We sell modules to machine builders, and several of them now need to clean and activate parts just before bonding, printing or coating. I'd like a small Cartesian plasma treatment gantry they can bolt into their machine: three straight axes carrying one plasma gun that points down. Plan for 200 a year. It should sell in the middle of the market, neither the cheapest nor a showpiece.

The gun has to cover 300 x 160 mm with 120 mm of height movement. Parts with their fixtures are 10 to 150 mm tall; a manual height change between part families is fine. Customers load from the front and the right, so keep those sides open. It should travel at 400 mm/s across and 200 mm/s vertically, pick up speed at 3 m/s², and carry 3 kg at the gun, hose pull included. That load mustn't move the jet by more than 0.2 mm. After the gun has been off for service, the jet should come back within 0.5 mm without reteaching. Worn nozzles and electrodes get changed with the gun in place. Nothing may drop when the power goes.

Everything, moving parts and all, must stay inside 1,000 mm front to back, 750 wide and 800 high, and weigh under 70 kg. The machine bed takes M8 bolts from below on a 400 x 640 mm pattern. The customer's cabinet gives 200 V and 300 W for motion. The plasma generator is separate: 800 W at 25 kHz, up to 10 kV, on a lead with an M12 x 1 coaxial plug. Air comes on 8 mm tube at 2 bar, at most 70 litres a minute. It all runs inside the customer's guard, and their fitters should be able to swap a cable without opening any wiring.

**Design reasoning**

**What the open sides cost**

Loading from the front and the right rules out a portal, because its second beam would stand on the loading side. Moving the work under a fixed gun also loses: a 300 mm part travelling 300 mm sweeps 600 mm, and the axis would carry fixtures whose weight I don't know. So I choose a cantilever. One beam runs front to back on the left (X), an arm crosses it (Y), and the upright axis (Z) hangs on the arm.

The gun's full stroke then lies 107 to 307 mm from the beam's centre line. The Z unit is about 3.7 kg, so with the 3 kg load it tips the beam by 6.7 x 9.81 x 0.307 = 20 N m. I allow 30 N m with the arm and carriages.

Twist decides the beam. A closed 70 x 60 x 6 mm steel tube under 30 N m turns so little over the 105 mm from the near column to the foremost arm position that the gun moves about 0.01 mm. An open channel of that wall, free to warp, would let it move about 1 mm. The tube is welded to two columns with gussets and feet, and to a 14 mm pad on top. Welding pulls all this out of true, so the stand is stress relieved first. Then the soles are faced, and the pad is faced parallel to them. At 200 a year sawn tube and laser-cut plate need no tooling.

The stand sits on a 460 x 700 x 20 mm aluminium plate, which also carries the parts and has blind M8 threads underneath on the bed's pattern. One pin places the stand and a second, in a slot, aims it.

**Drives within 300 W**

About 15 kg moves along X, so 3 m/s² takes 45 N plus friction and the screw's own inertia. A 100 W servo gives 0.32 N m. On a belt with 72 mm a turn that is only 28 N, under the 45 N needed, so a belt would need a gearbox or live on the motor's peak torque. A ball screw of 10 mm lead gives 2π x 0.9 x 0.32 / 0.010 = 181 N, and 500 mm/s at 3,000 rpm. I use that on X (16 mm screw) and Y (12 mm). Z gets a 10 mm screw of 5 mm lead: 362 N and 250 mm/s, against 6.7 x (9.81 + 3) = 86 N. With all inertia and friction I estimate 0.19, 0.12 and 0.16 N m for X, Y and Z.

X has two 12 mm profile rails 62 mm apart, with two blocks on each. The 30 N m puts about 240 N on a block, and the gun, 151 mm ahead of the carriage's middle, adds up to 100. That is well inside its rating of several kilonewtons. Y has two 9 mm rails 47 mm apart. Its module stands on edge, so the arm is 75 mm deep where it bends rather than 48, and the Z unit hangs in front of it. The Y profile is open for the carriage and so weak in twist. A 12 mm upright behind it, 243 mm long, runs 100 mm past the saddle and holds it with four pairs of M5 screws.

Each screw has an angular contact pair at the drive end and a floating bearing at the tail. The profiles are extruded, with rail seats and ends milled in one set-up. The end blocks, the carriages and the brackets between the axes are milled from 6061, because casting tools would not pay at this volume.

**An upright axis that clears tall parts**

If the gun rode down a fixed rail body, that body would stay low beside it, in the way of tall parts, or the gun would need a long bracket. So the carriage stays on the arm, and the whole Z body rises and falls with the gun at its lower end. The price is that motor and body are lifted too.

An inline motor with brake would top out at 817 mm with Z raised, over the 800 limit. I fold it back beside the screw under a belt case: two 24-tooth pulleys, 90 mm apart, on a 252 mm belt.

A ball screw runs back under load. The weight puts 66 x 0.005 / 2π = 0.05 N m on it, and the motor's spring-applied brake holds about six times that. A broken belt would part the brake from the screw, and Z could then fall on the hand of a fitter who is changing a nozzle. So the need that nothing drops is missed until the screw has a spring-applied brake of its own, which the model doesn't have. Above the screw's pulley it would have to come off at every belt change, just when it is needed, so its place is under the Z tail block. Still to be worked out are its size and fixing, a longer screw end through that block, which is closed below, and a lead along the Z body that plugs in. Before release that brake must have held Z, fully loaded, with the belt taken off. The belt stays an inspection item.

The Z adapter carries the Z unit outboard of the Y carriage, so that the whole Y stroke lies beside the stand. At the inner buffers the gun is 11 mm from the stand's top plates. The buffers give 8 mm before metal meets, which leaves 3. That is tight, but it means the axes can home in any order.

**The gun**

Air enters through the cap, fills the aluminium housing and runs down a ceramic tube. Four slanted 0.8 mm holes swirl it round a copper electrode, and the arc strikes to the earthed stainless nozzle. At 2 bar the holes' 2.0 mm² pass about 57 litres a minute, with a flow coefficient of 0.8. PTFE carries the live rod. Nothing is clamped through it, because it creeps: its screws tighten on sleeves and the rod hangs on a cross pin.

The nozzle unscrews with a 24 mm spanner while flats and a lock screw hold the barrel. A 6 mm socket then reaches the electrode.

Two 3 mm dowels at each of three joints place the gun. With 0.02 mm of play, the joints tilt the nozzle by roughly 0.12, 0.05 and 0.09 mm either way. From stop to stop that adds up to 0.52 mm, over the 0.5 allowed. So for service the gun must come off at the middle joint alone, between gun plate and flange, and I then expect it back within about 0.1. The Z profile has dowel holes for three gun heights, 22 mm apart.

**Lines that move**

The high-voltage lead is 6 mm thick, so the Y chain never bends under R63, over ten diameters. In both chains that lead lies at least 35 mm from the encoder cables, centre to centre, with dividers between. The X chain runs beside the beam. Acetal combs grip the lines outside the chains, so that plugs take no pull.

All nine motor and signal cables plug in at a connector case, through M12 sockets coded for power, encoder or sensors. The gun's lines stay outside it, on an M12 coupler and an 8 mm air union.

**Building and servicing it**

The stand goes on the plate, then the module plate. Each module is built on its own: rails, blocks, carriage, screw, end blocks on dowels, and only then are the carriage's screws tightened, with the nut run up to the drive block so that the screw centres it. X is clamped down; saddle, connector case and X chain follow, then Y, Z, the Y chain and the closed, tested gun. Cables are laid last, in opened chains.

**Check against the brief**

- Field 300 x 160: met, 343 x 180 over the plate between limit sensors.
- Height movement 120: met, 140. Parts 10 to 150 mm tall: met; the nozzle works from 8 to 192 mm above the plate over the three settings.
- Open front and right: met; beside the field the stand ends 57 mm to its left, and only the arm and what it carries reach over.
- Speed: met by drive rating, 500 and 250 mm/s for the 400 and 200 asked. 3 m/s² with 3 kg: met by estimate on all axes, at 0.19 of 0.32 N m or less.
- Jet movement under load, 0.2 mm: to be tested; I estimate 0.16 at full reach and lowest Z.
- Return after service, 0.5 mm: to be tested; about 0.1 expected with only the middle joint opened, but up to 0.52 with all three.
- Nozzle and electrode changed in place: met, from below, with a 24 mm spanner and a 6 mm socket up the 12 mm bore.
- No drop without power: missed. The motor's brake holds Z while the belt is whole, but nothing holds it if the belt breaks.
- Space in motion: met, about 900 x 650 x 725 mm of 1,000 x 750 x 800. The X chain's bend and the gun both pass beyond the plate's ends.
- Under 70 kg: the parts as drawn add up to about 61.5, of which the plate is 17; to be weighed.
- 300 W: met by estimate; at full speed the shafts take (0.19 + 0.12 + 0.16) x 251 rad/s = 118 W, which leaves 182 W for losses.
- Bed pattern, 200 V, generator plug and air tube: met, but the cabinet must also hold the three servo drives and give 24 V, about 0.5 A, for the motor's brake and sensors, and more for the screw's brake. Air: about 57 of 70 litres a minute, to be tested.
- Cable swaps without opened wiring: met for the cables drawn so far, and the lead to the screw's brake must plug in too; a sensor trunk comes off with its splitter and sensors as a set.
- Mid-market price: not costed; the parts must be priced at 200 a year before release.

Other trade-offs: the gun's lines must be laid afresh in their combs after a height change, and the Z motor's plugs pass less than 10 mm above the Y tail block at lowest Z, which I will check on the first machine.

design.py (build123d, millimetres) builds the pieces and their assembly, and ends with product, the parts list, where each made piece names the folder of its shop programs. Its other words: bodies: what moves as one, the first standing still; joins: how the copies of a body hold; cables: drawn only; order: each copy with the way it comes from, and how far; show: about six seconds of the product at work; yearly: how many are made in a year; spec: the ratings, loads, sizes and flows of such a product; tools: tool points with their payload. Part 1 of 4:

FILE: design.py
"""Cartesian plasma treatment gantry: three ball-screw slides on a welded stand carry a direct-jet plasma gun.

The robot's X axis runs along y (the beam), its Y axis along x (the arm), and its Z axis is upright.
"""
import math
from collections import defaultdict
from dataclasses import dataclass

from build123d import *


# ---------------------------------------------------------------- screws and holes

PITCH = {2: 0.4, 2.5: 0.45, 3: 0.5, 4: 0.7, 5: 0.8, 6: 1, 8: 1.25}
TAP_DRILL = {2: 1.6, 2.5: 2.05, 3: 2.5, 4: 3.3, 5: 4.2, 6: 5, 8: 6.8}
CLEARANCE = {2: 2.2, 2.5: 2.7, 3: 3.4, 4: 4.5, 5: 5.5, 6: 6.6, 8: 9}
COUNTERBORE = {3: 6, 4: 7.5, 5: 9.5, 6: 11}
CAP_HEAD = {2: (3.8, 1.5), 2.5: (4.5, 2), 3: (5.5, 2.5), 4: (7, 3), 5: (8.5, 4), 6: (10, 5), 8: (13, 6)}  # ISO 4762: head, key
WASHER_T = {3: 0.5, 4: 0.8}  # ISO 7089
SMALL_KEY = {3: 2, 4: 2.5, 5: 3}  # ISO 7380 and ISO 10642
SUNK_HEAD = 2.24  # ISO 10642: head over thread diameter
DRILL_POINT = 118
LEAD_IN = 0.5
REAM_STOCK, REAM_RUN_OUT, DOWEL_FIT = 0.2, 0.6, 0.02
UP, DOWN, RIGHT, LEFT, BACK, FRONT = (0, 0, 1), (0, 0, -1), (1, 0, 0), (-1, 0, 0), (0, 1, 0), (0, -1, 0)


@dataclass(frozen=True)
class Holes:
    """Like holes, with their mouths `at` on a face that looks along `way`."""
    at: tuple
    way: tuple
    d: float
    depth: float
    through: bool = True
    screw: float = 0  # size of the screw that it takes
    thread: float = 0  # tapped depth
    pitch: float = 0
    recess: float = 0  # depth of the counterbore
    sunk: bool = False
    flat: bool = False  # a blind hole with a flat floor
    fit: bool = False  # reamed or bored, H7
    run_out: float = REAM_RUN_OUT  # of the drill, beyond a blind reamed hole


def tapped(size, at, way, engaged, flat=False, sunk=False):
    """Blind threads for a screw that enters by `engaged`."""
    thread = math.ceil((engaged + 1.5 * PITCH[size]) * 10) / 10
    return Holes(tuple(at), way, TAP_DRILL[size], round(thread + 1.5 * PITCH[size] + 0.1, 1), False, size, thread, PITCH[size], sunk=sunk, flat=flat)


def tapped_through(size, at, way, depth, pitch=0):
    return Holes(tuple(at), way, size - pitch if pitch else TAP_DRILL[size], depth, True, size, depth, pitch or PITCH[size])


def clear(size, at, way, depth, recess=0, sunk=False):
    return Holes(tuple(at), way, CLEARANCE[size], depth, True, size, recess=recess, sunk=sunk)


def reamed(d, at, way, depth, through=True, press=False, run_out=REAM_RUN_OUT):
    """Holes for ISO 2338 m6 dowels: a press fit or a slip fit."""
    return Holes(tuple(at), way, d - DOWEL_FIT if press else d + DOWEL_FIT, depth, through, fit=True, run_out=run_out)


def seat(d, at, way, depth):
    """A bored seat with a flat shoulder and a lead-in."""
    return Holes((at,), way, d, depth, False, flat=True, fit=True)


def point_of(d):
    return d / 2 / math.tan(math.radians(DRILL_POINT / 2))


def hole_form(h):
    """The room of one hole, from its mouth at the origin down."""
    r = h.d / 2
    if h.thread:
        mouth = [(SUNK_HEAD * h.screw / 2, 0), (h.screw / 2, (1 - SUNK_HEAD) * h.screw / 2)] if h.sunk else [(h.screw / 2, 0)]
        side = [*mouth, (h.screw / 2, -h.thread)] + ([] if h.through else [(r, -h.thread), (r, -h.depth)])
    elif h.recess:
        side = [(COUNTERBORE[h.screw] / 2, 0), (COUNTERBORE[h.screw] / 2, -h.recess), (r, -h.recess), (r, -h.depth)]
    elif h.sunk:
        side = [(SUNK_HEAD * h.screw / 2, 0), (r, r - SUNK_HEAD * h.screw / 2), (r, -h.depth)]
    elif h.fit and h.flat:
        side = [(r + LEAD_IN, 0), (r, -LEAD_IN), (r, -h.depth)]
    elif h.fit and not h.through:
        side = [(r, 0), (r, -h.depth), (r - REAM_STOCK / 2, -h.depth), (r - REAM_STOCK / 2, -h.depth - h.run_out)]
    else:
        side = [(r, 0), (r, -h.depth)]
    return turned([(0, 0), *side, (0, side[-1][1] - (0 if h.through or h.flat else point_of(2 * side[-1][0])))])


def drill(holes):
    """Cuts a table of holes into the part that is being built."""
    for h in holes.values():
        form = hole_form(h)
        with Locations(*[facing(p, h.way) for p in h.at]):
            add(form, mode=Mode.SUBTRACT)


# ---------------------------------------------------------------- sketch helpers

def facing(point, way, x=None):
    return Plane(origin=point, z_dir=way, x_dir=x or (BACK if abs(way[0]) > 0.9 else RIGHT)).location


def outline(corners):
    """A closed sketch through (x, y) or (x, y, corner radius)."""
    with BuildSketch() as sketch:
        Polygon(*[c[:2] for c in corners], align=None)
        for x, y, radius in (c for c in corners if len(c) > 2):
            fillet(sketch.vertices().sort_by_distance((x, y, 0))[0], radius)
    return sketch.sketch


def turned(profile):
    """A solid of revolution about z, from (radius, z) corners."""
    with BuildPart() as part:
        revolve(Plane.XZ * outline(profile), Axis.Z)
    return part.part


def raised(corners, z0, z1, mode=Mode.ADD, plane=Plane.XY):
    extrude(plane.offset(z0) * outline(corners), amount=z1 - z0, dir=plane.z_dir, mode=mode)


def plate(corners, thickness, holes):
    with BuildPart() as part:
        raised(corners, 0, thickness)
        drill(holes)
    return part.part


def box(x0, x1, y0, y1, radius=0):
    return [(x, y, radius) if radius else (x, y) for x, y in ((x0, y0), (x1, y0), (x1, y1), (x0, y1))]


def both_sides(half):
    """The whole of an outline that is symmetric about x = 0."""
    return [*half, *[(-c[0], *c[1:]) for c in reversed(half)]]


def pairs(x, ys, z):
    return [(side * x, y, z) for y in ys for side in (1, -1)]


def level(points, z):
    return [(x, y, z) for x, y in points]


def polar(radius, angles, z, centre=(0, 0)):
    return [(centre[0] + radius * math.cos(math.radians(a)), centre[1] + radius * math.sin(math.radians(a)), z) for a in angles]


def less(points, origin):
    return [(p[0] - origin[0], p[1] - origin[1], *p[2:]) for p in points]


# ---------------------------------------------------------------- base and stand

BASE_W, BASE_L, BASE_T, BASE_CLIP = 460, 700, 20, 20
BEAM_X = 145  # centre line of the stand
FOOT_T = 10
DOWEL_D, DOWEL_L = 4, 12
FOOT_PIN_D, FOOT_PIN_L, FOOT_PIN_PROUD = 8, 20, 1
COLUMN_W, COLUMN_D, COLUMN_H, COLUMN_WALL, COLUMN_R = 70, 45, 164, 4, 5
NEAR_COLUMN_Y, FAR_COLUMN_Y = 254, 615
GUSSET_W, GUSSET_TOE = 90, 5  # a tube cut off at 45 degrees
BEAM_W, BEAM_H, BEAM_L, BEAM_WALL, BEAM_R, BEAM_Y = 70, 60, 610, 6, 7, 40
PAD_W, PAD_L, PAD_T, PAD_Y = 120, 640, 14, 20
MODULE_PLATE_T = 12
FOOT_TOP = BASE_T + FOOT_T
BEAM_Z = FOOT_TOP + COLUMN_H + BEAM_H / 2
PAD_Z = BEAM_Z + BEAM_H / 2
STAND_TOP = PAD_Z + PAD_T + MODULE_PLATE_T
BASE_OUTLINE = [(0, 0), (BASE_W - BASE_CLIP, 0), (BASE_W, BASE_CLIP), (BASE_W, BASE_L - BASE_CLIP), (BASE_W - BASE_CLIP, BASE_L), (0, BASE_L)]


@dataclass(frozen=True)
class Foot:
    """A foot as it lies on the base plate. Its jack screws lift the stand off the pins."""
    origin: tuple
    corners: list
    screws: list
    jacks: list
    pin: tuple
    slotted: bool = False

    @property
    def outline(self):
        return less(self.corners, self.origin)

    @property
    def holes(self):
        def on_top(points):
            return level(less(points, self.origin), FOOT_T)
        pin = on_top([self.pin])
        return {"vent": Holes(((0, 0, FOOT_T),), UP, 10, FOOT_T),  # opens the column's hollow
                "screws": clear(8, on_top(self.screws), UP, FOOT_T),
                "pin": Holes(tuple(pin), UP, FOOT_PIN_D - 0.5, FOOT_T) if self.slotted else reamed(FOOT_PIN_D, pin, UP, FOOT_T),
                "jacks": tapped_through(8, on_top(self.jacks), UP, FOOT_T)}


NEAR_FOOT = Foot((BEAM_X, NEAR_COLUMN_Y), [(6, 156), (104, 156), (186, 204), (186, 310), (85, 310), (60, 289), (6, 289)],
                 [(18, 214), (18, 171), (83, 171), (124, 185), (162, 208), (98, 297), (170, 297)], [(99, 172), (139, 193), (177, 217)], (34, 172))
FAR_FOOT = Foot((BEAM_X, FAR_COLUMN_Y), [(45, 607), (230, 517), (387, 517), (387, 658), (45, 658)],
                [(62, 645), (373, 555), (373, 645), (235, 535), (290, 645)], [(252, 535), (78, 645), (357, 553)], (357, 645), slotted=True)
# One pin places the near foot. The other aims the stand, in a slot that points at the first and lets their distance stray by 0.5
PIN_SLOT_W, PIN_SLOT_L = FOOT_PIN_D + 0.06, FOOT_PIN_D + 1
PIN_AIM = math.degrees(math.atan2(FAR_FOOT.pin[1] - NEAR_FOOT.pin[1], FAR_FOOT.pin[0] - NEAR_FOOT.pin[0]))
PIN_SLOT_AT = Pos(less([FAR_FOOT.pin], FAR_FOOT.origin)[0]) * Rot(0, 0, PIN_AIM)
ANCHOR_INSET = 30  # the bench's bolts go into the plate from below
BASE_HOLES = {"feet": tapped_through(8, level(NEAR_FOOT.screws + FAR_FOOT.screws, BASE_T), UP, BASE_T),
              "pins": reamed(FOOT_PIN_D, level([NEAR_FOOT.pin, FAR_FOOT.pin], BASE_T), UP, BASE_T, press=True),
              "anchors": tapped(8, level(box(ANCHOR_INSET, BASE_W - ANCHOR_INSET, ANCHOR_INSET, BASE_L - ANCHOR_INSET), 0), DOWN, 12)}

GROMMET_HOLE, GROMMET_BORE = 30, 26  # a lead's plug passes beside the other two cables
BEAM_OUTLET_Y = 568  # the X cables leave the beam here
TRAY_SCREW_Y, TRAY_SCREW_Z = (520, 575, 630), 228
BEAM_EARTH_Y = 535  # the stand's own earth screw
BEAM_HOOK_Y, BEAM_HOOK_Z = 82, 230  # the stand hangs by this hole while it is coated
BEAM_HOLES = {"hook": Holes(((-BEAM_W / 2, BEAM_HOOK_Y - BEAM_Y, BEAM_HOOK_Z - BEAM_Z),), LEFT, 6, BEAM_WALL),
              "outlet": Holes(((0, BEAM_OUTLET_Y - BEAM_Y, -BEAM_H / 2),), DOWN, GROMMET_HOLE, BEAM_WALL),
              "earth": tapped_through(4, [(0, BEAM_EARTH_Y - BEAM_Y, -BEAM_H / 2)], DOWN, BEAM_WALL),
              "tray": tapped_through(5, [(BEAM_W / 2, y - BEAM_Y, TRAY_SCREW_Z - BEAM_Z) for y in TRAY_SCREW_Y], RIGHT, BEAM_WALL)}
PAD_OUTLINE = box(-PAD_W / 2, PAD_W / 2, 0, PAD_L)
PAD_SCREW_X, PAD_SCREW_Y = 44, (55, 160, 295, 430, 535)  # under the X module
PAD_DOWEL_D, PAD_DOWEL_L, PAD_DOWELS = 6, 16, [(-PAD_SCREW_X, 230), (-PAD_SCREW_X, 360)]
MODULE_DOWELS, MODULE_DOWEL_PROUD = [(41, 238), (41, 368)], 4  # they aim the X module and take its thrust
PAD_HOLES = {"screws": tapped_through(6, pairs(PAD_SCREW_X, PAD_SCREW_Y, PAD_T), UP, PAD_T),
             "dowels": reamed(PAD_DOWEL_D, level(PAD_DOWELS, PAD_T), UP, PAD_T, press=True)}
CLAMP_X, CLAMP_Y = 55, tuple(92 + 135 * k for k in range(4))
MODULE_PLATE_HOLES = {"screws": clear(6, pairs(PAD_SCREW_X, PAD_SCREW_Y, MODULE_PLATE_T), UP, MODULE_PLATE_T, recess=6.5),
                      "pad": reamed(PAD_DOWEL_D, level(PAD_DOWELS, MODULE_PLATE_T), UP, MODULE_PLATE_T),
                      "module": reamed(DOWEL_D, level(MODULE_DOWELS, MODULE_PLATE_T), UP, MODULE_PLATE_T, press=True),
                      "clamps": tapped_through(5, pairs(CLAMP_X, CLAMP_Y, MODULE_PLATE_T), UP, MODULE_PLATE_T)}
TOE_L, TOE_W, TOE_H, TOE_REACH, TOE_LEDGE = 32, 9.6, 8, 2.7, 4
TOE_HEEL, TOE_RELIEF = 1.8, 0.8  # it stands on a heel, so that its screw bears down on the profile's ledge
TOE_SECTION = [(-TOE_W / 2, TOE_RELIEF), (TOE_W / 2 - TOE_HEEL, TOE_RELIEF), (TOE_W / 2 - TOE_HEEL, 0), (TOE_W / 2, 0), (TOE_W / 2, TOE_H),
               (-TOE_W / 2 - TOE_REACH, TOE_H), (-TOE_W / 2 - TOE_REACH, TOE_LEDGE), (-TOE_W / 2, TOE_LEDGE)]
TOE_HOLES = {"screw": clear(5, [(0, 0, TOE_H)], UP, TOE_H)}


def make_base_plate():
    return plate(BASE_OUTLINE, BASE_T, BASE_HOLES)


def make_near_foot():
    return plate(NEAR_FOOT.outline, FOOT_T, NEAR_FOOT.holes)


def make_far_foot():
    with BuildPart() as foot:
        raised(FAR_FOOT.outline, 0, FOOT_T)
        drill(FAR_FOOT.holes)
        with BuildSketch():
            with Locations(PIN_SLOT_AT):
                SlotOverall(PIN_SLOT_L, PIN_SLOT_W)
        extrude(amount=FOOT_T, mode=Mode.SUBTRACT)
    return foot.part


def tube_section(width, height, wall, radius):
    with BuildSketch() as section:
        RectangleRounded(width, height, radius)
        RectangleRounded(width - 2 * wall, height - 2 * wall, radius - wall, mode=Mode.SUBTRACT)
    return section.sketch


def make_column():
    with BuildPart() as column:
        extrude(tube_section(COLUMN_W, COLUMN_D, COLUMN_WALL, COLUMN_R), amount=COLUMN_H)
    return column.part


def make_gusset():
    with BuildPart() as gusset:
        extrude(tube_section(GUSSET_W, COLUMN_D, COLUMN_WALL, COLUMN_R), amount=GUSSET_W + 2 * GUSSET_TOE)
        split(bisect_by=Plane(origin=(0, 0, GUSSET_TOE + GUSSET_W / 2), z_dir=(-1, 0, 1)), keep=Keep.BOTTOM)
    return gusset.part


def make_beam():
    with BuildPart() as beam:
        extrude(Plane.XZ * tube_section(BEAM_W, BEAM_H, BEAM_WALL, BEAM_R), amount=BEAM_L, dir=BACK)
        drill(BEAM_HOLES)
    return beam.part


def make_beam_pad():
    return plate(PAD_OUTLINE, PAD_T, PAD_HOLES)


def make_module_plate():
    return plate(PAD_OUTLINE, MODULE_PLATE_T, MODULE_PLATE_HOLES)


def make_toe_clamp():
    with BuildPart() as clamp:
        raised(TOE_SECTION, -TOE_L / 2, TOE_L / 2, plane=Plane.XZ)
        drill(TOE_HOLES)
    return clamp.part


# ---------------------------------------------------------------- linear modules
# In a module x runs across, y rises from the mounting face, and z runs from the drive block's inner face to the tail.

WING_H, HUMP_H, WING_W = 50, 44, 8
DRIVE_BLOCK_T = 22
SHOULDER_T = 3  # behind the fixed bearings
SHIM_T = 0.5  # chosen to fit, so that the bearings' outer rings are nipped by 0.02 to 0.05
TAIL_POCKET, TAIL_GAP, TAIL_FLOAT = 11.5, 1, 0.5
BUFFER_D, SHORT_BUFFER, LONG_BUFFER, BUFFER_STUD, BUFFER_POCKET = 8, 12, 22, 5, 11
END_DOWEL_D, END_DOWEL_L = 3, 10  # they put the screw's bearings in line with the rails
SENSOR_L, SENSOR_W, SENSOR_T, SENSOR_HOLE = 21, 8, 6, 5
SENSOR_SPACING = 42
FLAG_T, FLAG_PITCH, FLAG_SPACER_W, FLAG_SPACER_T = 1.5, 12, 24, 3  # washers set a flag 1 from its sensors, which see 2.5 far
SPLITTER_W, SPLITTER_L, SPLITTER_H = 20, 21, 17
FLAT_SPLITTER_H = 10  # on X, with its screw sunk, so that the X chain passes 9.5 clear
# The sensors' leads lie flat on the wall, side by side, in clips that are lower than the sensors; places count from the sensors' line
LEAD_D, LEAD_LANES, LEAD_CLIP_SCREW, LEAD_CLIP_H = 3, (-2.9, -6, -9.1), 1, 4.6
LOCATOR_D, LOCATOR_L, LOCATOR_PROUD = 3, 10, 4  # the dowels between Z profile, gun plate, flange and gun
TOP_SCREW_X = 12
MOTOR_W, MOTOR_L, BRAKE_MOTOR_L, MOTOR_FLANGE, MOTOR_PILOT, MOTOR_CIRCLE = 40, 91, 102, 5, 30, 46  # 40 mm servo flange
SHAFT_D, SHAFT_L, SHAFT_FLAT = 8, 25, 0.5
CORNERS = (45, 135, 225, 315)


@dataclass(frozen=True)
class Guide:
    """A miniature profile rail and its long block."""
    name: str
    rail_w: float
    rail_h: float
    pitch: float
    recess: float
    block_w: float
    block_h: float
    block_l: float
    under: float
    holes_x: float
    holes_z: float
    thread: float  # depth of the block's M3 holes
    grams_a_metre: float
    block_grams: float


MGN12 = Guide("MGN12", 12, 8, 25, 4.5, 27, 13, 45.4, 3, 20, 20, 3.5, 650, 54)
MGN9 = Guide("MGN9", 9, 6.5, 20, 3.5, 20, 10, 39.9, 2, 15, 16, 3, 380, 26)


@dataclass(frozen=True)
class BallScrew:
    d: float
    lead: float
    nut_d: float
    nut_l: float
    flange_d: float
    flange_h: float
    flange_t: float
    circle: float
    angle: float
    screw: float
    journal: float
    bearing: tuple  # angular contact pair: name, outside, width
    tail: float
    tail_bearing: tuple  # name, outside, width, inner ring, outer ring's bore
    clip: tuple  # DIN 6799: groove, outside
    shim: tuple  # DIN 988: bore, outside
    spacer_d: float
    lock_nut: tuple  # outside, across flats, length
    drive_d: float
    drive_end: float


JOURNAL_10 = dict(journal=10, bearing=("7000", 26, 8), tail=8, tail_bearing=("608", 22, 7, 12.5, 13.1), clip=(6, 12), shim=(19, 26), spacer_d=14, lock_nut=(19, 16, 8), drive_d=8, drive_end=41.5)
JOURNAL_8 = dict(journal=8, bearing=("708", 22, 7), tail=6, tail_bearing=("626", 19, 6, 10.2, 10.8), clip=(4, 9), shim=(16, 22), spacer_d=12, lock_nut=(16, 14, 6), drive_d=6, drive_end=46)
SPACER_L, CLIP_T = 4, 0.7
WIDE_FLAG = dict(flag_w=48, flag_shift=13)  # it covers the reference sensor until it meets the limit sensor


@dataclass(frozen=True)
class Module:
    name: str
    place: Location
    width: float
    length: float
    block_w: float
    block_h: float
    block_chamfer: float
    tail_t: float
    axis: float  # height of the screw
    ball: BallScrew
    guide: Guide
    rails: tuple
    rail_y: float
    port: float  # size of the screws that hold the end blocks
    ports: tuple  # (x, y) in the profile
    cover_ports: tuple
    port_grip: float
    end_dowel: tuple
    carriage_l: float
    carriage_z: float  # where its drive-side end stands
    blocks: tuple
    block_grip: float
    wing_x: float  # middle of the wing
    wing_from: float  # where the wings begin
    wing_screws: tuple
    wing_dowel: float
    drive_buffer: tuple
    tail_buffer: tuple
    buffers: tuple  # lengths at the drive and the tail end
    tail_sink: float  # depth of the tail buffers' pockets
    overtravel: float  # from a limit sensor to the buffers
    side: int  # the side that carries the sensors and the grease nipple
    sensor_y: float
    flag_y: float
    flag_z: float  # middle of its screws
    flag_w: float
    flag_shift: float  # of its middle, toward the drive end
    splitter_y: float
    lead_clips: tuple
    profile: list  # half sections from here on
    cover: list
    carriage: list

    @property
    def block_top(self):
        return self.rail_y + self.guide.block_h

    @property
    def travel(self):
        return self.buffers[0] - self.carriage_z, self.length - self.buffers[1] + self.tail_sink - self.carriage_l - self.carriage_z

    @property
    def rail_l(self):
        return self.length - 4

    @property
    def rail_holes(self):
        count = int((self.rail_l - 10) // self.guide.pitch) + 1
        return [self.length / 2 + (k - (count - 1) / 2) * self.guide.pitch for k in range(count)]

    @property
    def sensors(self):
        """Two limit sensors, and the reference sensor beside one of them."""
        reach = self.flag_w / 2 - self.overtravel
        low, high = (self.carriage_z + self.flag_z - self.flag_shift + t + way * reach for t, way in zip(self.travel, (-1, 1)))
        return low, low + SENSOR_SPACING if self.cover else high - SENSOR_SPACING, high

    @property
    def block_outline(self):
        w, h, c = self.block_w / 2, self.block_h, self.block_chamfer
        return both_sides([(w, 0), (w, h - c), (w - c, h)])

    @property
    def carriage_plan(self):
        outer, inner = self.wing_x + WING_W / 2, self.wing_x - WING_W / 2
        waist = [(inner, 0), (inner, self.wing_from, WING_W - 0.5), (outer, self.wing_from)] if self.wing_from else [(outer, 0)]
        return both_sides([*waist, (outer, self.carriage_l)])

    @property
    def flag_outline(self):
        return box(self.flag_shift - self.flag_w / 2, self.flag_shift + self.flag_w / 2, self.sensor_y - SENSOR_W / 2 - self.flag_y, 5, 1)

    def nut_screws(self, z):
        a = self.ball.angle
        return polar(self.ball.circle / 2, (a, 180 - a, 180 + a, -a), z, (0, self.axis))


# From full speed with the payload, 10 ms of delay and braking at peak torque take X 10.8, Y 7.8 and Z 3.4 past a limit sensor.
# Without power the buffers take 3.3, 1.6 and 0.8 J before metal meets.
# Y's inner buffers touch with the gun 11 clear of the stand, and give 8 until the nut meets the drive block: 3 stay clear at any X and Z.
X = Module("X", facing((BEAM_X, 578, STAND_TOP), FRONT, RIGHT), width=100, length=514, block_w=100, block_h=48, block_chamfer=4, tail_t=14, axis=25,
           ball=BallScrew(16, 10, 28, 47, 48, 40, 10, 38, 45, 4, **JOURNAL_10), guide=MGN12, rails=(-31, 31), rail_y=6,
           port=4, ports=((41, 4.6),), cover_ports=((41, 42.5),), port_grip=9.8, end_dowel=(25, 3),
           carriage_l=100, carriage_z=236, blocks=(25, 75), block_grip=13, wing_x=52.5, wing_from=0, wing_screws=(12, 56, 88), wing_dowel=24,
           drive_buffer=(34, 25), tail_buffer=(34, 25), buffers=(LONG_BUFFER, SHORT_BUFFER), tail_sink=0, overtravel=12,
           side=1, sensor_y=24, flag_y=44, flag_z=40, **WIDE_FLAG, splitter_y=20, lead_clips=(8, 120, 215, 310, 400),
           profile=[(50, 0), (50, TOE_LEDGE), (47, TOE_LEDGE), (47, 8.3), (50, 8.3), (50, 12), (49, 12), (49, 14), (50, 14), (50, 29), (45.5, 29), (45.5, 11), (45.2, 8.3), (37, 8.3), (37, 6), (23, 6), (20, 3.5)],
           cover=[(29, 48), (30, 47), (44.5, 47), (47.5, 44), (47.5, 38.5), (36.5, 38.5), (36.5, 43.5), (35, 45), (28.6, 45), (27.6, 46)],
           carriage=[(17, 7.5), (17, 19), (44.3, 19), (44.3, 30), (56.5, 30), (56.5, WING_H), (48.5, WING_H), (48.5, 37.5), (34, 37.5), (34, HUMP_H)])
Y = Module("Y", facing((106, 298, 379.5), RIGHT, UP), width=75, length=324, block_w=75, block_h=48, block_chamfer=2, tail_t=22, axis=28,
           ball=BallScrew(12, 10, 24, 38, 40, 30, 10, 32, 30, 4, **JOURNAL_10), guide=MGN9, rails=(-23.5, 23.5), rail_y=6,
           port=3, ports=((32.5, 4),), cover_ports=((31, 42.5),), port_grip=13, end_dowel=(25, 3),
           carriage_l=96, carriage_z=122, blocks=(22, 74), block_grip=9.5, wing_x=40, wing_from=65, wing_screws=(71, 91), wing_dowel=81,
           drive_buffer=(28.5, 24.5), tail_buffer=(28.5, 24.5), buffers=(LONG_BUFFER, SHORT_BUFFER), tail_sink=6, overtravel=10,
           side=1, sensor_y=12, flag_y=32, flag_z=81, **WIDE_FLAG, splitter_y=32, lead_clips=(40, 150, 210, 270),
           profile=[(37.5, 0), (37.5, 21), (35.5, 21), (35.5, 15), (34.2, 15), (34.2, 7.3), (28, 7.3), (28, 6), (12.5, 6), (12.5, 8)],
           cover=[(17, 48), (18, 47), (33.5, 47), (35, 45.5), (35, 31), (32.8, 31), (32.8, 37), (31.3, 38.5), (27, 38.5), (27, 44), (26, 45), (16.6, 45), (15.6, 46)],
           carriage=[(13, 12), (13, 16), (34.8, 16), (34.8, 22), (44, 22), (44, WING_H), (36, WING_H), (36, 30), (25.5, 30), (25.5, HUMP_H)])
Z_RAIL_SEAT = MGN12.rail_w + 0.1  # the rail is pushed against one side of it and screwed down
T_SLOT_X, T_SLOT_MOUTH, T_SLOT_W, T_SLOT_LIP, T_SLOT_DEPTH = 13, 4.3, 7.4, 1.5, 5.6  # for M4 slot nuts, 7 x 3.2
Z = Module("Z", facing((352, 190, 569), DOWN, LEFT), width=45, length=294, block_w=46, block_h=45, block_chamfer=1, tail_t=16, axis=32,
           ball=BallScrew(10, 5, 20, 22, 34, 22, 6, 27, 25, 3, **JOURNAL_8), guide=MGN12, rails=(0,), rail_y=7,
           port=3, ports=((19, 9), (19, 20)), cover_ports=(), port_grip=12.8, end_dowel=(19, 14.5),
           carriage_l=120, carriage_z=86, blocks=(48.5, 96.5), block_grip=9, wing_x=22, wing_from=0, wing_screws=(10, 70, 110), wing_dowel=25,
           drive_buffer=(11, 12.5), tail_buffer=(11, 24), buffers=(SHORT_BUFFER, SHORT_BUFFER), tail_sink=0, overtravel=5,
           side=-1, sensor_y=12, flag_y=40, flag_z=53, flag_w=30, flag_shift=0, splitter_y=33, lead_clips=(20, 90, 150),
           profile=[*[(T_SLOT_X + dx, y) for dx, y in both_sides([(-T_SLOT_MOUTH / 2, 0), (-T_SLOT_MOUTH / 2, T_SLOT_LIP), (-T_SLOT_W / 2, T_SLOT_LIP), (-T_SLOT_W / 2, T_SLOT_DEPTH)])],
                    (22.5, 0), (22.5, 24), (21.7, 24.8), (22.5, 25.6), (22.5, 34), (19.5, 34), (19.5, 26), (17.5, 24), (16, 24), (16, 7.8), (Z_RAIL_SEAT / 2, 7.8), (Z_RAIL_SEAT / 2, 7)],
           cover=[],
           carriage=[(15, 20), (15, 35), (26, 35), (26, WING_H), (18, WING_H), (18, HUMP_H)])
Y_MOUNT_X, Y_MOUNT_Z, Y_SPINE = 8, (34, 79, 129, 229), 8
Z_FEET, Z_FEET_L = box(7, 15, 8.5, 20), 24  # they straddle the rail and meet the buffers
Z_SLOT_W, Z_SLOT_Y, Z_SLOT_START, Z_SCREW_WAY = 12, 25.5, 28, 11.5
Z_COVER_W, Z_COVER_T = 34, 2
ADAPTER_L, ADAPTER_H, ADAPTER_BASE, ADAPTER_NECK, ADAPTER_HEAD = 48, 40, (59, 6), 33, (44, 12)
ADAPTER_SCREWS, ADAPTER_BORES, ADAPTER_FILLET = (25, 10), (21.5, 27), 5.2
COUPLING_D, HUB_L, JAW_L, JAW_GAP, HUB_SCREW_X, HUB_SCREW_SEAT = 25, 8.5, 8, 0.5, 8, 4.5
CASE_SCREWS = (17, (27, 41))


def end_dowels(m, z, way, press):
    at = pairs(m.end_dowel[0], [m.end_dowel[1]], z)
    if press:
        return reamed(END_DOWEL_D, at, way, END_DOWEL_L / 2, through=False, press=True)
    return reamed(END_DOWEL_D, at, way, END_DOWEL_L / 2 + 1, through=False, run_out=0.1)


def locating(at, way):
    """Blind holes into which the gun mount's dowels are pressed."""
    return reamed(LOCATOR_D, at, way, LOCATOR_L - LOCATOR_PROUD, through=False, press=True)


def located(at, way):
    """Blind holes that slip over the gun mount's dowels."""
    return reamed(LOCATOR_D, at, way, LOCATOR_PROUD + 0.5, through=False)


def profile_holes(m):
    wall = m.width / 2 - min(x for x, y in m.profile if y > m.sensor_y)
    rail_screws = [(x, m.rail_y, z) for x in m.rails for z in m.rail_holes]
    engaged = 8 - m.guide.rail_h + m.guide.recess
    holes = {"rails": tapped_through(3, rail_screws, BACK, m.rail_y) if m.cover else tapped(3, rail_screws, BACK, engaged, flat=True),
             "sensors": tapped_through(3, [(m.side * m.width / 2, m.sensor_y, z + SENSOR_HOLE) for z in m.sensors], (m.side, 0, 0), wall),
             "clips": tapped_through(3, [(m.side * m.width / 2, m.sensor_y + LEAD_CLIP_SCREW, z) for z in m.lead_clips], (m.side, 0, 0), wall),
             "drive": tapped(m.port, [p for x, y in m.ports for p in pairs(x, [y], 0)], DOWN, 20 - m.port_grip),
             "tail": tapped(m.port, [p for x, y in m.ports for p in pairs(x, [y], m.length)], UP, 20 - m.port_grip),
             "drive dowels": end_dowels(m, 0, DOWN, press=False),
             "tail dowels": end_dowels(m, m.length, UP, press=False)}
    if m is X:
        holes["plate"] = reamed(DOWEL_D, [(x, 0, m.place.position.Y - PAD_Y - y) for x, y in MODULE_DOWELS], FRONT, MODULE_DOWEL_PROUD + 0.5, through=False)
    if m is Y:
        holes["mount"] = tapped_through(5, [(side * Y_MOUNT_X, Y_SPINE, z) for z in Y_MOUNT_Z for side in (1, -1)], BACK, Y_SPINE)
    if m is Z:
        holes["guide"] = tapped_through(3, [(m.side * m.width / 2, y, Z_TOP - HOSE_GUIDE_Z + COMB_T / 2) for y in HOSE_GUIDE_SCREWS], (m.side, 0, 0), wall)
        holes["earth clip"] = tapped_through(3, [(m.side * m.width / 2, *EARTH_CLIP_AT)], (m.side, 0, 0), wall)
        heights = [(-x, 0, k * GUN_STEP - y) for x, y in GUN_PLATE_DOWELS for k in range(GUN_SETTINGS)]
        holes["gun"] = reamed(LOCATOR_D, heights, FRONT, LOCATOR_PROUD + 1, through=False, run_out=0.1)
    return holes


def cover_holes(m):
    (x, y), = m.cover_ports
    return {"drive": tapped(m.port, pairs(x, [y], 0), DOWN, 20 - m.port_grip), "tail": tapped(m.port, pairs(x, [y], m.length), UP, 20 - m.port_grip)}


def block_holes(m, z, way, thickness, buffer, sink=0):
    """What drive and tail block share; z is the outer face. The two top holes hold the Z cover; on X and Y they are spare, and blanked:
    on Y flush, for the Z adapter to pass."""
    inward = (0, 0, -way[2])

    def screws(ports):
        return clear(m.port, [p for x, y in ports for p in pairs(x, [y], z)], way, thickness, recess=round(thickness - m.port_grip, 1))
    holes = {"profile": screws(m.ports),
             "dowels": end_dowels(m, 0, inward, press=True),
             "buffers": tapped(3, pairs(buffer[0], [buffer[1]], sink), inward, BUFFER_STUD),
             "top": tapped(3, pairs(TOP_SCREW_X, [m.block_h], z / 2), BACK, 6 if m.cover else 6 - Z_COVER_T, sunk=m is Y)}
    if sink:
        holes["pockets"] = Holes(tuple(pairs(buffer[0], [buffer[1]], 0)), inward, BUFFER_POCKET, sink, through=False, flat=True)
    return {**holes, "cover": screws(m.cover_ports)} if m.cover else holes


def seat_left(ball):
    """The depth of the drive block's seat that the bearings and their shim leave free."""
    return DRIVE_BLOCK_T - SHOULDER_T - 2 * ball.bearing[2] - SHIM_T


def drive_block_holes(m):
    outside = m.ball.bearing[1]
    return {**block_holes(m, -DRIVE_BLOCK_T, DOWN, DRIVE_BLOCK_T, m.drive_buffer),
            "way": Holes(((0, m.axis, -DRIVE_BLOCK_T),), DOWN, outside - 4.5, DRIVE_BLOCK_T),
            "bearings": seat(outside, (0, m.axis, -DRIVE_BLOCK_T), DOWN, DRIVE_BLOCK_T - SHOULDER_T),
            "splitter": tapped(4, [(m.side * m.block_w / 2, m.splitter_y, -DRIVE_BLOCK_T / 2)], (m.side, 0, 0), 7),
            "motor": tapped(4, pairs(ADAPTER_SCREWS[0], [m.axis - ADAPTER_SCREWS[1], m.axis + ADAPTER_SCREWS[1]], -DRIVE_BLOCK_T), DOWN, 6) if m.cover
            else tapped(3, pairs(*CASE_SCREWS, -DRIVE_BLOCK_T), DOWN, 6)}


def tail_block_holes(m):
    _, outside, width, *_ = m.ball.tail_bearing
    return {**block_holes(m, m.tail_t, UP, m.tail_t, m.tail_buffer, m.tail_sink),
            "clip": Holes(((0, m.axis, 0),), DOWN, outside - 4, TAIL_POCKET, through=False, flat=True),
            "bearing": seat(outside, (0, m.axis, 0), DOWN, TAIL_GAP + width + TAIL_FLOAT)}


def carriage_holes(m):
    g, ball = m.guide, m.ball
    hump_x, arm_y = m.carriage[-1][0], m.carriage[-2][1]
    spots = [(x + sx * g.holes_x / 2, c + sz * g.holes_z / 2) for x in m.rails for c in m.blocks for sx in (-1, 1) for sz in (-1, 1)]

    def block_screws(top, chosen):
        return clear(3, [(x, top, c) for x, c in spots if chosen(x)], BACK, top - m.block_top, recess=top - m.block_top - m.block_grip)
    holes = {"way": Holes(((0, m.axis, 0),), DOWN, ball.d + 2, m.carriage_l) if m.cover else Holes(((0, m.axis, 0),), DOWN, Z_SCREW_WAY, Z_SLOT_START + Z_SLOT_W / 2),
             "nut": seat(ball.nut_d, (0, m.axis, 0), DOWN, ball.nut_l + 1),
             "flange": tapped(ball.screw, m.nut_screws(0), DOWN, 6),
             "wings": tapped(4, [(side * m.wing_x, WING_H, c) for c in m.wing_screws for side in (1, -1)], BACK, 8.5),
             "dowels": reamed(DOWEL_D, pairs(m.wing_x, [WING_H], m.wing_dowel), BACK, 8, through=False, press=True),
             "flag": tapped(3, [(m.side * (m.wing_x + WING_W / 2), m.flag_y, m.flag_z + s * FLAG_PITCH / 2) for s in (-1, 1)], (m.side, 0, 0), 4.5 if m.cover else 5.5),
             "inner": block_screws(HUMP_H, lambda x: abs(x) < hump_x)}
    return {**holes, "outer": block_screws(arm_y, lambda x: abs(x) > hump_x)} if m.cover else holes


def module_profile(m):
    with BuildPart() as profile:
        raised(both_sides(m.profile), 0, m.length)
        drill(profile_holes(m))
    return profile.part


def module_cover(m):
    with BuildPart() as cover:
        raised(both_sides(m.cover), 0, m.length)
        drill(cover_holes(m))
    return cover.part


def drive_block(m):
    with BuildPart() as block:
        raised(m.block_outline, -DRIVE_BLOCK_T, 0)
        drill(drive_block_holes(m))
    return block.part


def tail_block(m):
    with BuildPart() as block:
        raised(m.block_outline, 0, m.tail_t)
        drill(tail_block_holes(m))
    return block.part


def module_carriage(m):
    with BuildPart() as carriage:
        raised(both_sides(m.carriage), 0, m.carriage_l)
        if m.wing_from:
            raised(m.carriage_plan, -WING_H, 0, Mode.INTERSECT, Plane.XZ)
            for side in (1, -1):
                raised(box(side * (m.wing_x - WING_W / 2), side * (m.wing_x + WING_W / 2), m.carriage[-2][1], WING_H), 0, m.wing_from, Mode.SUBTRACT)
        if m is Z:
            for side in (1, -1):
                raised([(side * x, y) for x, y in Z_FEET], 0, Z_FEET_L)
            with BuildSketch(Plane.XZ.offset(-Z_SLOT_Y)):
                with Locations((0, Z_SLOT_START + m.carriage_l / 2)):
                    SlotOverall(m.carriage_l, Z_SLOT_W, rotation=90)
            extrude(amount=Z_SLOT_Y - HUMP_H, mode=Mode.SUBTRACT)
        drill(carriage_holes(m))
    return carriage.part


def make_x_profile():
    return module_profile(X)


def make_y_profile():
    return module_profile(Y)


def make_z_profile():
    return module_profile(Z)


def make_x_cover():
    return module_cover(X)


def make_y_cover():
    return module_cover(Y)


Z_COVER_OUTLINE = box(-Z_COVER_W / 2, Z_COVER_W / 2, -DRIVE_BLOCK_T, Z.length + Z.tail_t, 1)  # on the back
Z_COVER_HOLES = {"screws": clear(3, pairs(TOP_SCREW_X, (-DRIVE_BLOCK_T / 2, Z.length + Z.tail_t / 2), 0), DOWN, Z_COVER_T)}


def make_z_cover():
    return plate(Z_COVER_OUTLINE, Z_COVER_T, Z_COVER_HOLES)


def make_x_drive_block():
    return drive_block(X)


def make_y_drive_block():
    return drive_block(Y)


def make_z_drive_block():
    return drive_block(Z)


def make_x_tail_block():
    return tail_block(X)


def make_y_tail_block():
    return tail_block(Y)


def make_z_tail_block():
    return tail_block(Z)


def make_x_carriage():
    return module_carriage(X)


def make_y_carriage():
    return module_carriage(Y)


def make_z_carriage():
    return module_carriage(Z)


# The adapter's z runs from the motor's face to the drive block; its spigot clamps the bearings' outer rings.
ADAPTER_OUTLINE = both_sides([(ADAPTER_HEAD[0] / 2, 0), (ADAPTER_HEAD[0] / 2, ADAPTER_HEAD[1]), (ADAPTER_NECK / 2, ADAPTER_HEAD[1], ADAPTER_FILLET),
                              (ADAPTER_NECK / 2, ADAPTER_L - ADAPTER_BASE[1], ADAPTER_FILLET), (ADAPTER_BASE[0] / 2, ADAPTER_L - ADAPTER_BASE[1]), (ADAPTER_BASE[0] / 2, ADAPTER_L)])
ADAPTER_SPIGOT, ADAPTER_SPIGOT_D = seat_left(X.ball), X.ball.bearing[1] - 0.04
ADAPTER_CLIP_AT = (-16, 21)  # on Y, a clip on each side of the neck holds a motor cable
ADAPTER_HOLES = {"way": Holes(((0, 0, 0),), DOWN, ADAPTER_BORES[0], ADAPTER_L + ADAPTER_SPIGOT),
                 "coupling": Holes(((0, 0, 0),), DOWN, ADAPTER_BORES[1], ADAPTER_L - ADAPTER_BASE[1], through=False, flat=True),
                 "pilot": seat(MOTOR_PILOT, (0, 0, 0), DOWN, 3),
                 "key": Holes(((HUB_SCREW_X, -ADAPTER_H / 2, ADAPTER_L + DRIVE_BLOCK_T - X.ball.drive_end + HUB_L / 2),), FRONT, 5.5, ADAPTER_H / 2 - 6),  # reaches the coupling
                 "motor": tapped(4, polar(MOTOR_CIRCLE / 2, CORNERS, 0), DOWN, 7),
                 "encoder clip": tapped(3, [(ADAPTER_NECK / 2, *ADAPTER_CLIP_AT)], RIGHT, 6),
                 "power clip": tapped(3, [(-ADAPTER_NECK / 2, *ADAPTER_CLIP_AT)], LEFT, 6),
                 "block": clear(4, pairs(ADAPTER_SCREWS[0], (-ADAPTER_SCREWS[1], ADAPTER_SCREWS[1]), ADAPTER_L - ADAPTER_BASE[1]), DOWN, ADAPTER_BASE[1])}


def make_motor_adapter():
    with BuildPart() as adapter:
        raised(ADAPTER_OUTLINE, -ADAPTER_H / 2, ADAPTER_H / 2, plane=Plane.XZ)
        with BuildSketch(Plane.XY.offset(ADAPTER_L)):
            Circle(ADAPTER_SPIGOT_D / 2)
        extrude(amount=ADAPTER_SPIGOT)
        chamfer(adapter.edges().sort_by(Axis.Z)[-1], LEAD_IN)
        drill(ADAPTER_HOLES)
    return adapter.part


def ring_profile(bore, outside, length, edge=0.3):
    r, big = bore / 2, outside / 2
    return [(r, 0), (big - edge, 0), (big, edge), (big, length - edge), (big - edge, length), (r, length)]


SPACER = ring_profile(X.ball.journal + 0.1, X.ball.spacer_d, SPACER_L)
Z_SPACER = ring_profile(Z.ball.journal + 0.1, Z.ball.spacer_d, SPACER_L)
CLAMP_RING_PILOT = 2  # it clamps the Z bearings and centres the belt case
CLAMP_RING_L = seat_left(Z.ball) + CLAMP_RING_PILOT
CLAMP_RING = ring_profile(17.5, Z.ball.bearing[1] - 0.04, CLAMP_RING_L)


def make_bearing_spacer():
    return turned(SPACER)


def make_z_bearing_spacer():
    return turned(Z_SPACER)


def make_clamp_ring():
    return turned(CLAMP_RING)


FLAG_HOLES = {"screws": clear(3, pairs(FLAG_PITCH / 2, [0], FLAG_T), UP, FLAG_T)}
FLAG_OUTLINE, Z_FLAG_OUTLINE = X.flag_outline, Z.flag_outline
FLAG_SPACER_OUTLINE = box(-FLAG_SPACER_W / 2, FLAG_SPACER_W / 2, -5, 5, 1)
FLAG_SPACER_HOLES = {"screws": clear(3, pairs(FLAG_PITCH / 2, [0], FLAG_SPACER_T), UP, FLAG_SPACER_T)}


def make_flag():
    return plate(FLAG_OUTLINE, FLAG_T, FLAG_HOLES)


def make_z_flag():
    return plate(Z_FLAG_OUTLINE, FLAG_T, FLAG_HOLES)


def make_flag_spacer():
    return plate(FLAG_SPACER_OUTLINE, FLAG_SPACER_T, FLAG_SPACER_HOLES)


# ---------------------------------------------------------------- Z belt drive; origin on the screw's axis, under the case

Z_X, Z_FACE, Z_TOP = Z.place.position
CASE_AT = (Z_X, Z_FACE + Z.axis, Z_TOP + DRIVE_BLOCK_T)
BELT_CENTRES, PULLEY_TEETH, BELT_PITCH, BELT_W = 90, 24, 3, 9  # HTD 252-3M
PULLEY_D = PULLEY_TEETH * BELT_PITCH / math.pi - 0.76
PULLEY_Z, PULLEY_HUB, PULLEY_FLANGE, PULLEY_FACE = 6, (16, 6), (26, 1), 10.5
CASE_X, CASE_Y, CASE_H, CASE_WALL, CASE_END, CASE_FLOOR, LID_T = (-26, 134), (-Z.axis, 24), 26, 3, 12, 4, 2
CASE_OUTLINE = box(*CASE_X, *CASE_Y, 1)
CASE_ROOM = [(x, y, r) for (x, y), r in zip(box(CASE_X[0] + CASE_WALL, CASE_X[1] - CASE_END, CASE_Y[0] + CASE_WALL, CASE_Y[1] - CASE_WALL), (11, 5.5, 5.5, 11))]
TENSION_TRAVEL, MOTOR_PLATE_T, MOTOR_PLATE_NOSE, MOTOR_PLATE_BORE = 2, 6, 27, 29
TENSION_Z = CASE_FLOOR + MOTOR_PLATE_T / 2
CASE_SLOTS = [(BELT_CENTRES, 0, MOTOR_PILOT + 0.2), *[(x, y, CLEARANCE[4]) for x, y, _ in polar(MOTOR_CIRCLE / 2, CORNERS, 0, (BELT_CENTRES, 0))]]
LID_SCREWS = [(CASE_X[0] + 4, CASE_Y[0] + 4), (CASE_X[0] + 4, CASE_Y[1] - 4), (CASE_X[1] - 6, CASE_Y[0] + 12), (CASE_X[1] - 6, CASE_Y[1] - 12)]
MOTOR_COMB_X, MOTOR_COMB_SCREWS = 104, (9, 20)  # on the case's back
CASE_HOLES = {"way": Holes(((0, 0, 0),), DOWN, 18, CASE_FLOOR),
              "pilot": seat(Z.ball.bearing[1], (0, 0, 0), DOWN, CLAMP_RING_PILOT),
              "block": clear(3, pairs(CASE_SCREWS[0], [y - Z.axis for y in CASE_SCREWS[1]], CASE_FLOOR), UP, CASE_FLOOR),
              "lid": tapped(3, level(LID_SCREWS, CASE_H), UP, 6),
              "comb": tapped_through(3, [(MOTOR_COMB_X, CASE_Y[1], z) for z in MOTOR_COMB_SCREWS], BACK, CASE_WALL),
              "tension": clear(4, [(CASE_X[1], 0, TENSION_Z)], RIGHT, CASE_END),
              "key": Holes(((0, CASE_Y[1], PULLEY_Z + PULLEY_HUB[1] / 2),), BACK, 5, CASE_WALL)}  # reaches the pulley's set screws
LID_HOLES = {"screws": clear(3, level(LID_SCREWS, LID_T), UP, LID_T)}
MOTOR_PLATE_OUTLINE = box(-MOTOR_W / 2, MOTOR_PLATE_NOSE, -MOTOR_W / 2, MOTOR_W / 2, 3)
MOTOR_PLATE_HOLES = {"way": Holes(((0, 0, MOTOR_PLATE_T),), UP, MOTOR_PLATE_BORE, MOTOR_PLATE_T),
                     "motor": tapped_through(4, polar(MOTOR_CIRCLE / 2, CORNERS, MOTOR_PLATE_T), UP, MOTOR_PLATE_T),
                     "tension": tapped_through(4, [(MOTOR_PLATE_NOSE, 0, MOTOR_PLATE_T / 2)], RIGHT, MOTOR_PLATE_NOSE - MOTOR_PLATE_BORE / 2 + 0.2)}


def make_belt_case():
    with BuildPart() as case:
        raised(CASE_OUTLINE, 0, CASE_H)
        raised(CASE_ROOM, CASE_FLOOR, CASE_H, Mode.SUBTRACT)
        with BuildSketch():
            for x, y, width in CASE_SLOTS:
                with Locations((x, y)):
                    SlotCenterToCenter(2 * TENSION_TRAVEL, width)
        extrude(amount=CASE_FLOOR, mode=Mode.SUBTRACT)
        drill(CASE_HOLES)
    return case.part


def make_belt_lid():
    return plate(CASE_OUTLINE, LID_T, LID_HOLES)


def make_motor_plate():
    return plate(MOTOR_PLATE_OUTLINE, MOTOR_PLATE_T, MOTOR_PLATE_HOLES)


# ---------------------------------------------------------------- brackets between the axes

# The saddle's origin is on the X centre line, at the near end of the carriage's top.
SADDLE_AT = (BEAM_X, X.place.position.Y - X.carriage_z - X.carriage_l, STAND_TOP + WING_H)
SADDLE_T, SADDLE_LEDGE_T, SADDLE_LEDGE = 12, 4.5, 35  # the Y carriage passes over the ledge
SADDLE_OUTLINE = [(-59, 0), (59, 0), (59, 10, 6), (110, 10), (110, 103), (-59, 103)]
UPRIGHT_X, UPRIGHT_T, UPRIGHT_H = (-33, 210), 12, 68  # it runs on past the saddle, behind the arm, and holds the open Y profile against twist
UPRIGHT_Y = Y.place.position.Y - SADDLE_AT[1]
UPRIGHT_SINK = 2  # it stands in a groove that is milled with the saddle's dowel holes, and so sets Y square to X
UPRIGHT_GROOVE = (UPRIGHT_Y, UPRIGHT_Y + UPRIGHT_T + 0.02)
UPRIGHT_SCREWS, RIB_X, RIB_T, RIB_SCREWS = (-10, 25, 93), (-23, 66), 12, (20, 28)
RIB_OUTLINE = [(0, 0), (35, 0), (35, 8), (12, 50), (0, 50)]
LOOP_BRACKET_SCREWS = [(85, 93), (102, 93)]
SUPPORT_SCREW_X, SUPPORT_SCREW_Z = (23, 62, 100), 60

SADDLE_HOLES = {"wings": clear(4, pairs(X.wing_x, [X.carriage_l - c for c in X.wing_screws[:2]], SADDLE_T), UP, SADDLE_T, recess=4.5),
                "ledge": clear(4, pairs(X.wing_x, [X.carriage_l - X.wing_screws[2]], SADDLE_LEDGE_T), UP, SADDLE_LEDGE_T, sunk=True),
                "dowels": reamed(DOWEL_D, pairs(X.wing_x, [X.carriage_l - X.wing_dowel], SADDLE_T), UP, SADDLE_T),
                "loop": tapped_through(4, level(LOOP_BRACKET_SCREWS, SADDLE_T), UP, SADDLE_T),
                "upright": clear(6, [(x, UPRIGHT_Y + UPRIGHT_T / 2, 0) for x in UPRIGHT_SCREWS], DOWN, SADDLE_T, recess=6.5),
                "ribs": clear(5, [(x, UPRIGHT_Y + UPRIGHT_T + RIB_SCREWS[0], 0) for x in RIB_X], DOWN, SADDLE_T, recess=5.5)}
# The upright's y rises from the saddle, and its z points forward to the Y module.
UPRIGHT_OUTLINE = box(*UPRIGHT_X, -UPRIGHT_SINK, UPRIGHT_H)
UPRIGHT_HOLES = {"arm": clear(5, [(Y.place.position.X + z - BEAM_X, Y.width / 2 + s * Y_MOUNT_X, 0) for z in Y_MOUNT_Z for s in (1, -1)], DOWN, UPRIGHT_T),
                 "ribs": clear(5, [(x, RIB_SCREWS[1], UPRIGHT_T) for x in RIB_X], UP, UPRIGHT_T, recess=5.5),
                 "support": tapped_through(5, [(x, SUPPORT_SCREW_Z, 0) for x in SUPPORT_SCREW_X], DOWN, UPRIGHT_T),
                 "saddle": tapped(6, [(x, -UPRIGHT_SINK, UPRIGHT_T / 2) for x in UPRIGHT_SCREWS], FRONT, 10.5)}
ARM_COMB_SCREWS = [(8, 19), (21, 19)]
RIB_HOLES = {"saddle": tapped(5, [(RIB_SCREWS[0], 0, RIB_T / 2)], FRONT, 9.5), "upright": tapped(5, [(0, RIB_SCREWS[1], RIB_T / 2)], LEFT, 9.5),
             "comb": tapped_through(4, level(ARM_COMB_SCREWS, RIB_T), UP, RIB_T)}

# The Z adapter's origin is on the Y centre line, at the left end of the carriage's wings; its z points forward.
# It carries the Z module outboard of the Y carriage, so that the whole Y stroke lies beside the stand.
ADAPTER_PLATE_AT = (Y.place.position.X + Y.carriage_z + Y.wing_from, Y.place.position.Y - WING_H, Y.place.position.Z)
ADAPTER_PLATE_T, ADAPTER_PLATE_W = 8, 98
TAB_X, TAB_TOP = Z_X - ADAPTER_PLATE_AT[0], Z_TOP - Z.carriage_z - ADAPTER_PLATE_AT[2]
Y_SPAN, Z_SPAN = Y.wing_x + WING_W / 2 + 1, Z.wing_x + WING_W / 2 + 1
ADAPTER_PLATE_OUTLINE = [(0, 1 - Y_SPAN), (ADAPTER_PLATE_W, 1 - Y_SPAN), (ADAPTER_PLATE_W, Y_SPAN), (TAB_X + Z_SPAN, Y_SPAN, 6), (TAB_X + Z_SPAN, TAB_TOP),
                         (TAB_X - Z_SPAN, TAB_TOP), (TAB_X - Z_SPAN, Y_SPAN, 6), (0, Y_SPAN)]
TIE_X, TIE_Y, TIE_GROOVE = 20, tuple(13 * (k - 1.5) for k in range(4)), (2.5, 1.5)  # holes and grooves for cable ties
TIE_MOUNT_AT = (31, -26)
ADAPTER_PLATE_HOLES = {"y wings": clear(4, [(c - Y.wing_from, s * Y.wing_x, ADAPTER_PLATE_T) for c in Y.wing_screws for s in (1, -1)], UP, ADAPTER_PLATE_T),
                       "y dowels": reamed(DOWEL_D, [(Y.wing_dowel - Y.wing_from, s * Y.wing_x, ADAPTER_PLATE_T) for s in (1, -1)], UP, ADAPTER_PLATE_T),
                       "z wings": clear(4, [(TAB_X + s * Z.wing_x, TAB_TOP - c, 0) for c in Z.wing_screws for s in (1, -1)], DOWN, ADAPTER_PLATE_T, recess=4.2),
                       "z dowels": reamed(DOWEL_D, [(TAB_X + s * Z.wing_x, TAB_TOP - Z.wing_dowel, ADAPTER_PLATE_T) for s in (1, -1)], UP, ADAPTER_PLATE_T),
                       "ties": Holes(tuple((TIE_X, y, ADAPTER_PLATE_T) for y in TIE_Y), UP, 5, ADAPTER_PLATE_T),
                       "mount": tapped_through(3, [(*TIE_MOUNT_AT, ADAPTER_PLATE_T)], UP, ADAPTER_PLATE_T)}


def make_saddle():
    with BuildPart() as saddle:
        raised(SADDLE_OUTLINE, 0, SADDLE_T)
        raised(box(SADDLE_OUTLINE[0][0], UPRIGHT_X[1], 0, SADDLE_LEDGE), SADDLE_LEDGE_T, SADDLE_T, Mode.SUBTRACT)
        raised(box(SADDLE_OUTLINE[0][0], UPRIGHT_X[1], *UPRIGHT_GROOVE), SADDLE_T - UPRIGHT_SINK, SADDLE_T, Mode.SUBTRACT)
        drill(SADDLE_HOLES)
    return saddle.part


def make_upright():
    return plate(UPRIGHT_OUTLINE, UPRIGHT_T, UPRIGHT_HOLES)


def make_rib():
    return plate(RIB_OUTLINE, RIB_T, RIB_HOLES)


def make_z_adapter():
    with BuildPart() as adapter:
        raised(ADAPTER_PLATE_OUTLINE, 0, ADAPTER_PLATE_T)
        for y in TIE_Y:
            raised(box(0, TIE_X, y - TIE_GROOVE[0] / 2, y + TIE_GROOVE[0] / 2), ADAPTER_PLATE_T - TIE_GROOVE[1], ADAPTER_PLATE_T, Mode.SUBTRACT)
        drill(ADAPTER_PLATE_HOLES)
    return adapter.part


# ---------------------------------------------------------------- cable chains; the Y chain's tray and outrigger

CABLE_D = {"sensors": 4.5, "encoder": 5.5, "power": 6, "air": 8, "high voltage": 6, "earth": 4}
CHAIN_PITCH, CHAIN_H, CHAIN_WALL, CHAIN_BAR, CHAIN_END, CHAIN_DIVIDER = 40, 35, 7, 3, 58, 2
CHAIN_SAG = 2  # degrees that a link bends backward
CHAIN_SCREW = 49  # from an end bracket's pin to its screws


@dataclass(frozen=True)
class Chain:
    """A cable chain. From its fixed end it runs along `way`, rises through its bend, and runs back."""
    name: str
    width: float
    start: tuple  # the fixed end's pin
    way: tuple
    radius: float  # its least
    runs: tuple  # links in the lower and the upper run
    bend: list  # the slope of each link between them
    pivoting: bool  # its moving end swings both ways, as far as a link bends
    spread: float  # of the end brackets' screws
    lanes: dict  # where each cable lies, across
    dividers: tuple

    @property
    def across(self):
        return Vector(self.way).cross(Vector(UP))

    @property
    def wedges(self):
        """Half of what a link may turn on the next, outward and inward."""
        return CHAIN_SAG / 2, round(math.degrees(math.asin(CHAIN_PITCH / 2 / self.radius)), 1)

    @property
    def slopes(self):
        return [0] * self.runs[0] + self.bend + [180] * self.runs[1]

    def heading(self, slope):
        return Vector(self.way) * math.cos(math.radians(slope)) + Vector(UP) * math.sin(math.radians(slope))

    @property
    def pins(self):
        pins = [Vector(self.start)]
        for slope in self.slopes:
            pins.append(pins[-1] + self.heading(slope) * CHAIN_PITCH)
        return pins

    @property
    def places(self):
        """Of the links, and last of the moving end; the fixed end shares the first link's."""
        return [facing(tuple(pin), tuple(-self.across), tuple(self.heading(slope))) for pin, slope in zip(self.pins, [*self.slopes, 180])]

    def end_holes(self, side):
        """side: -1 for the fixed end, 1 for the moving end."""
        return clear(5, [(side * CHAIN_SCREW, side * (CHAIN_BAR - CHAIN_H / 2), s * self.spread) for s in (1, -1)], (0, side, 0), CHAIN_BAR)


def chain_bend(rise, slopes, upright=0):
    """A symmetric bend: the slopes of its first links, the one that makes up the rise, and any that stand upright."""
    last = math.degrees(math.asin((rise / CHAIN_PITCH - upright) / 2 - sum(math.sin(math.radians(a)) for a in slopes)))
    return [*slopes, last, *[90] * upright, *[180 - a for a in (last, *slopes[::-1])]]


# Dividers keep the gun's lines, the motor cables and the signal cables apart, with the arc's lead 30 and more from the encoders'
CHAIN_Y, TRAY_TOP, OUTRIGGER_TOP = 358, 455, 612
# The Y chain never bends under R63, ten diameters of the high-voltage lead. At low Z its bend stands higher than its moving end, and the upper run slopes down to the pivot.
Y_CHAIN = Chain("Y", 64, (296, CHAIN_Y, TRAY_TOP + CHAIN_H / 2), LEFT, 63, (4, 3), chain_bend(OUTRIGGER_TOP - TRAY_TOP, (15, 47)), pivoting=True, spread=14,
                lanes={"Z encoder": -21.5, "Z sensors": -15, "Z power": -6, "Z air": 5, "Z high voltage": 14, "Z earth": 21}, dividers=(-11, -1))
# The X chain lies beside the beam, behind the arm
LOOP_X, LOOP_TRAY_TOP, LOOP_BRACKET_T = 259, 167, 5
LOOP_RISE = SADDLE_AT[2] + SADDLE_T + LOOP_BRACKET_T - LOOP_TRAY_TOP
X_CHAIN = Chain("X", 89, (LOOP_X, 548, LOOP_TRAY_TOP + CHAIN_H / 2), BACK, 75, (2, 4), chain_bend(LOOP_RISE, (13, 39), upright=1), pivoting=False, spread=25,
                lanes={"Y power": -33.5, "Y encoder": -24, "Y sensors": -18, "Z encoder": -12, "Z sensors": -5.5, "Z power": 4, "Z air": 15.5, "Z high voltage": 25, "Z earth": 33},
                dividers=(-28.5, -1, 9))

SHEET_T = 2
TRAY_X, TRAY_L, TRAY_W, TRAY_H = 138, 220, 73, 13
TRAY_HOLES = {"chain": clear(5, [(Y_CHAIN.start[0] + CHAIN_SCREW - TRAY_X, s * Y_CHAIN.spread, SHEET_T) for s in (1, -1)], UP, SHEET_T)}
# The support's origin is under the tray, on the upright's back.
SUPPORT_AT = (156, Y.place.position.Y + UPRIGHT_T, TRAY_TOP - SHEET_T)
SUPPORT_L, SUPPORT_H, SUPPORT_SHELF = 166, 59, 75
SUPPORT_HOLES = {"screws": clear(5, [(BEAM_X + x - SUPPORT_AT[0], SHEET_T, SADDLE_AT[2] + SADDLE_T + SUPPORT_SCREW_Z - SUPPORT_AT[2]) for x in SUPPORT_SCREW_X], BACK, SHEET_T),
                 "ties": Holes(tuple((x, SHEET_T, z) for x in (81, 160) for z in (-12, -32)), BACK, 5, SHEET_T)}

OUTRIGGER_W, OUTRIGGER_H, OUTRIGGER_L, OUTRIGGER_CORE = 20, 40, 215, 4.2
OUTRIGGER_AT = (Y_CHAIN.pins[-1].X + CHAIN_SCREW, Z_FACE, OUTRIGGER_TOP - OUTRIGGER_H / 2)
SLOT_6 = [(3.1, 0), (3.1, 1.8), (5.5, 1.8), (5.5, 3.2), (2.7, 6)]  # half of a 6 mm T-slot: across, deep
OUTRIGGER_HOLES = {"screws": tapped(5, [(0, s * OUTRIGGER_W / 2, 0) for s in (1, -1)], DOWN, 10)}
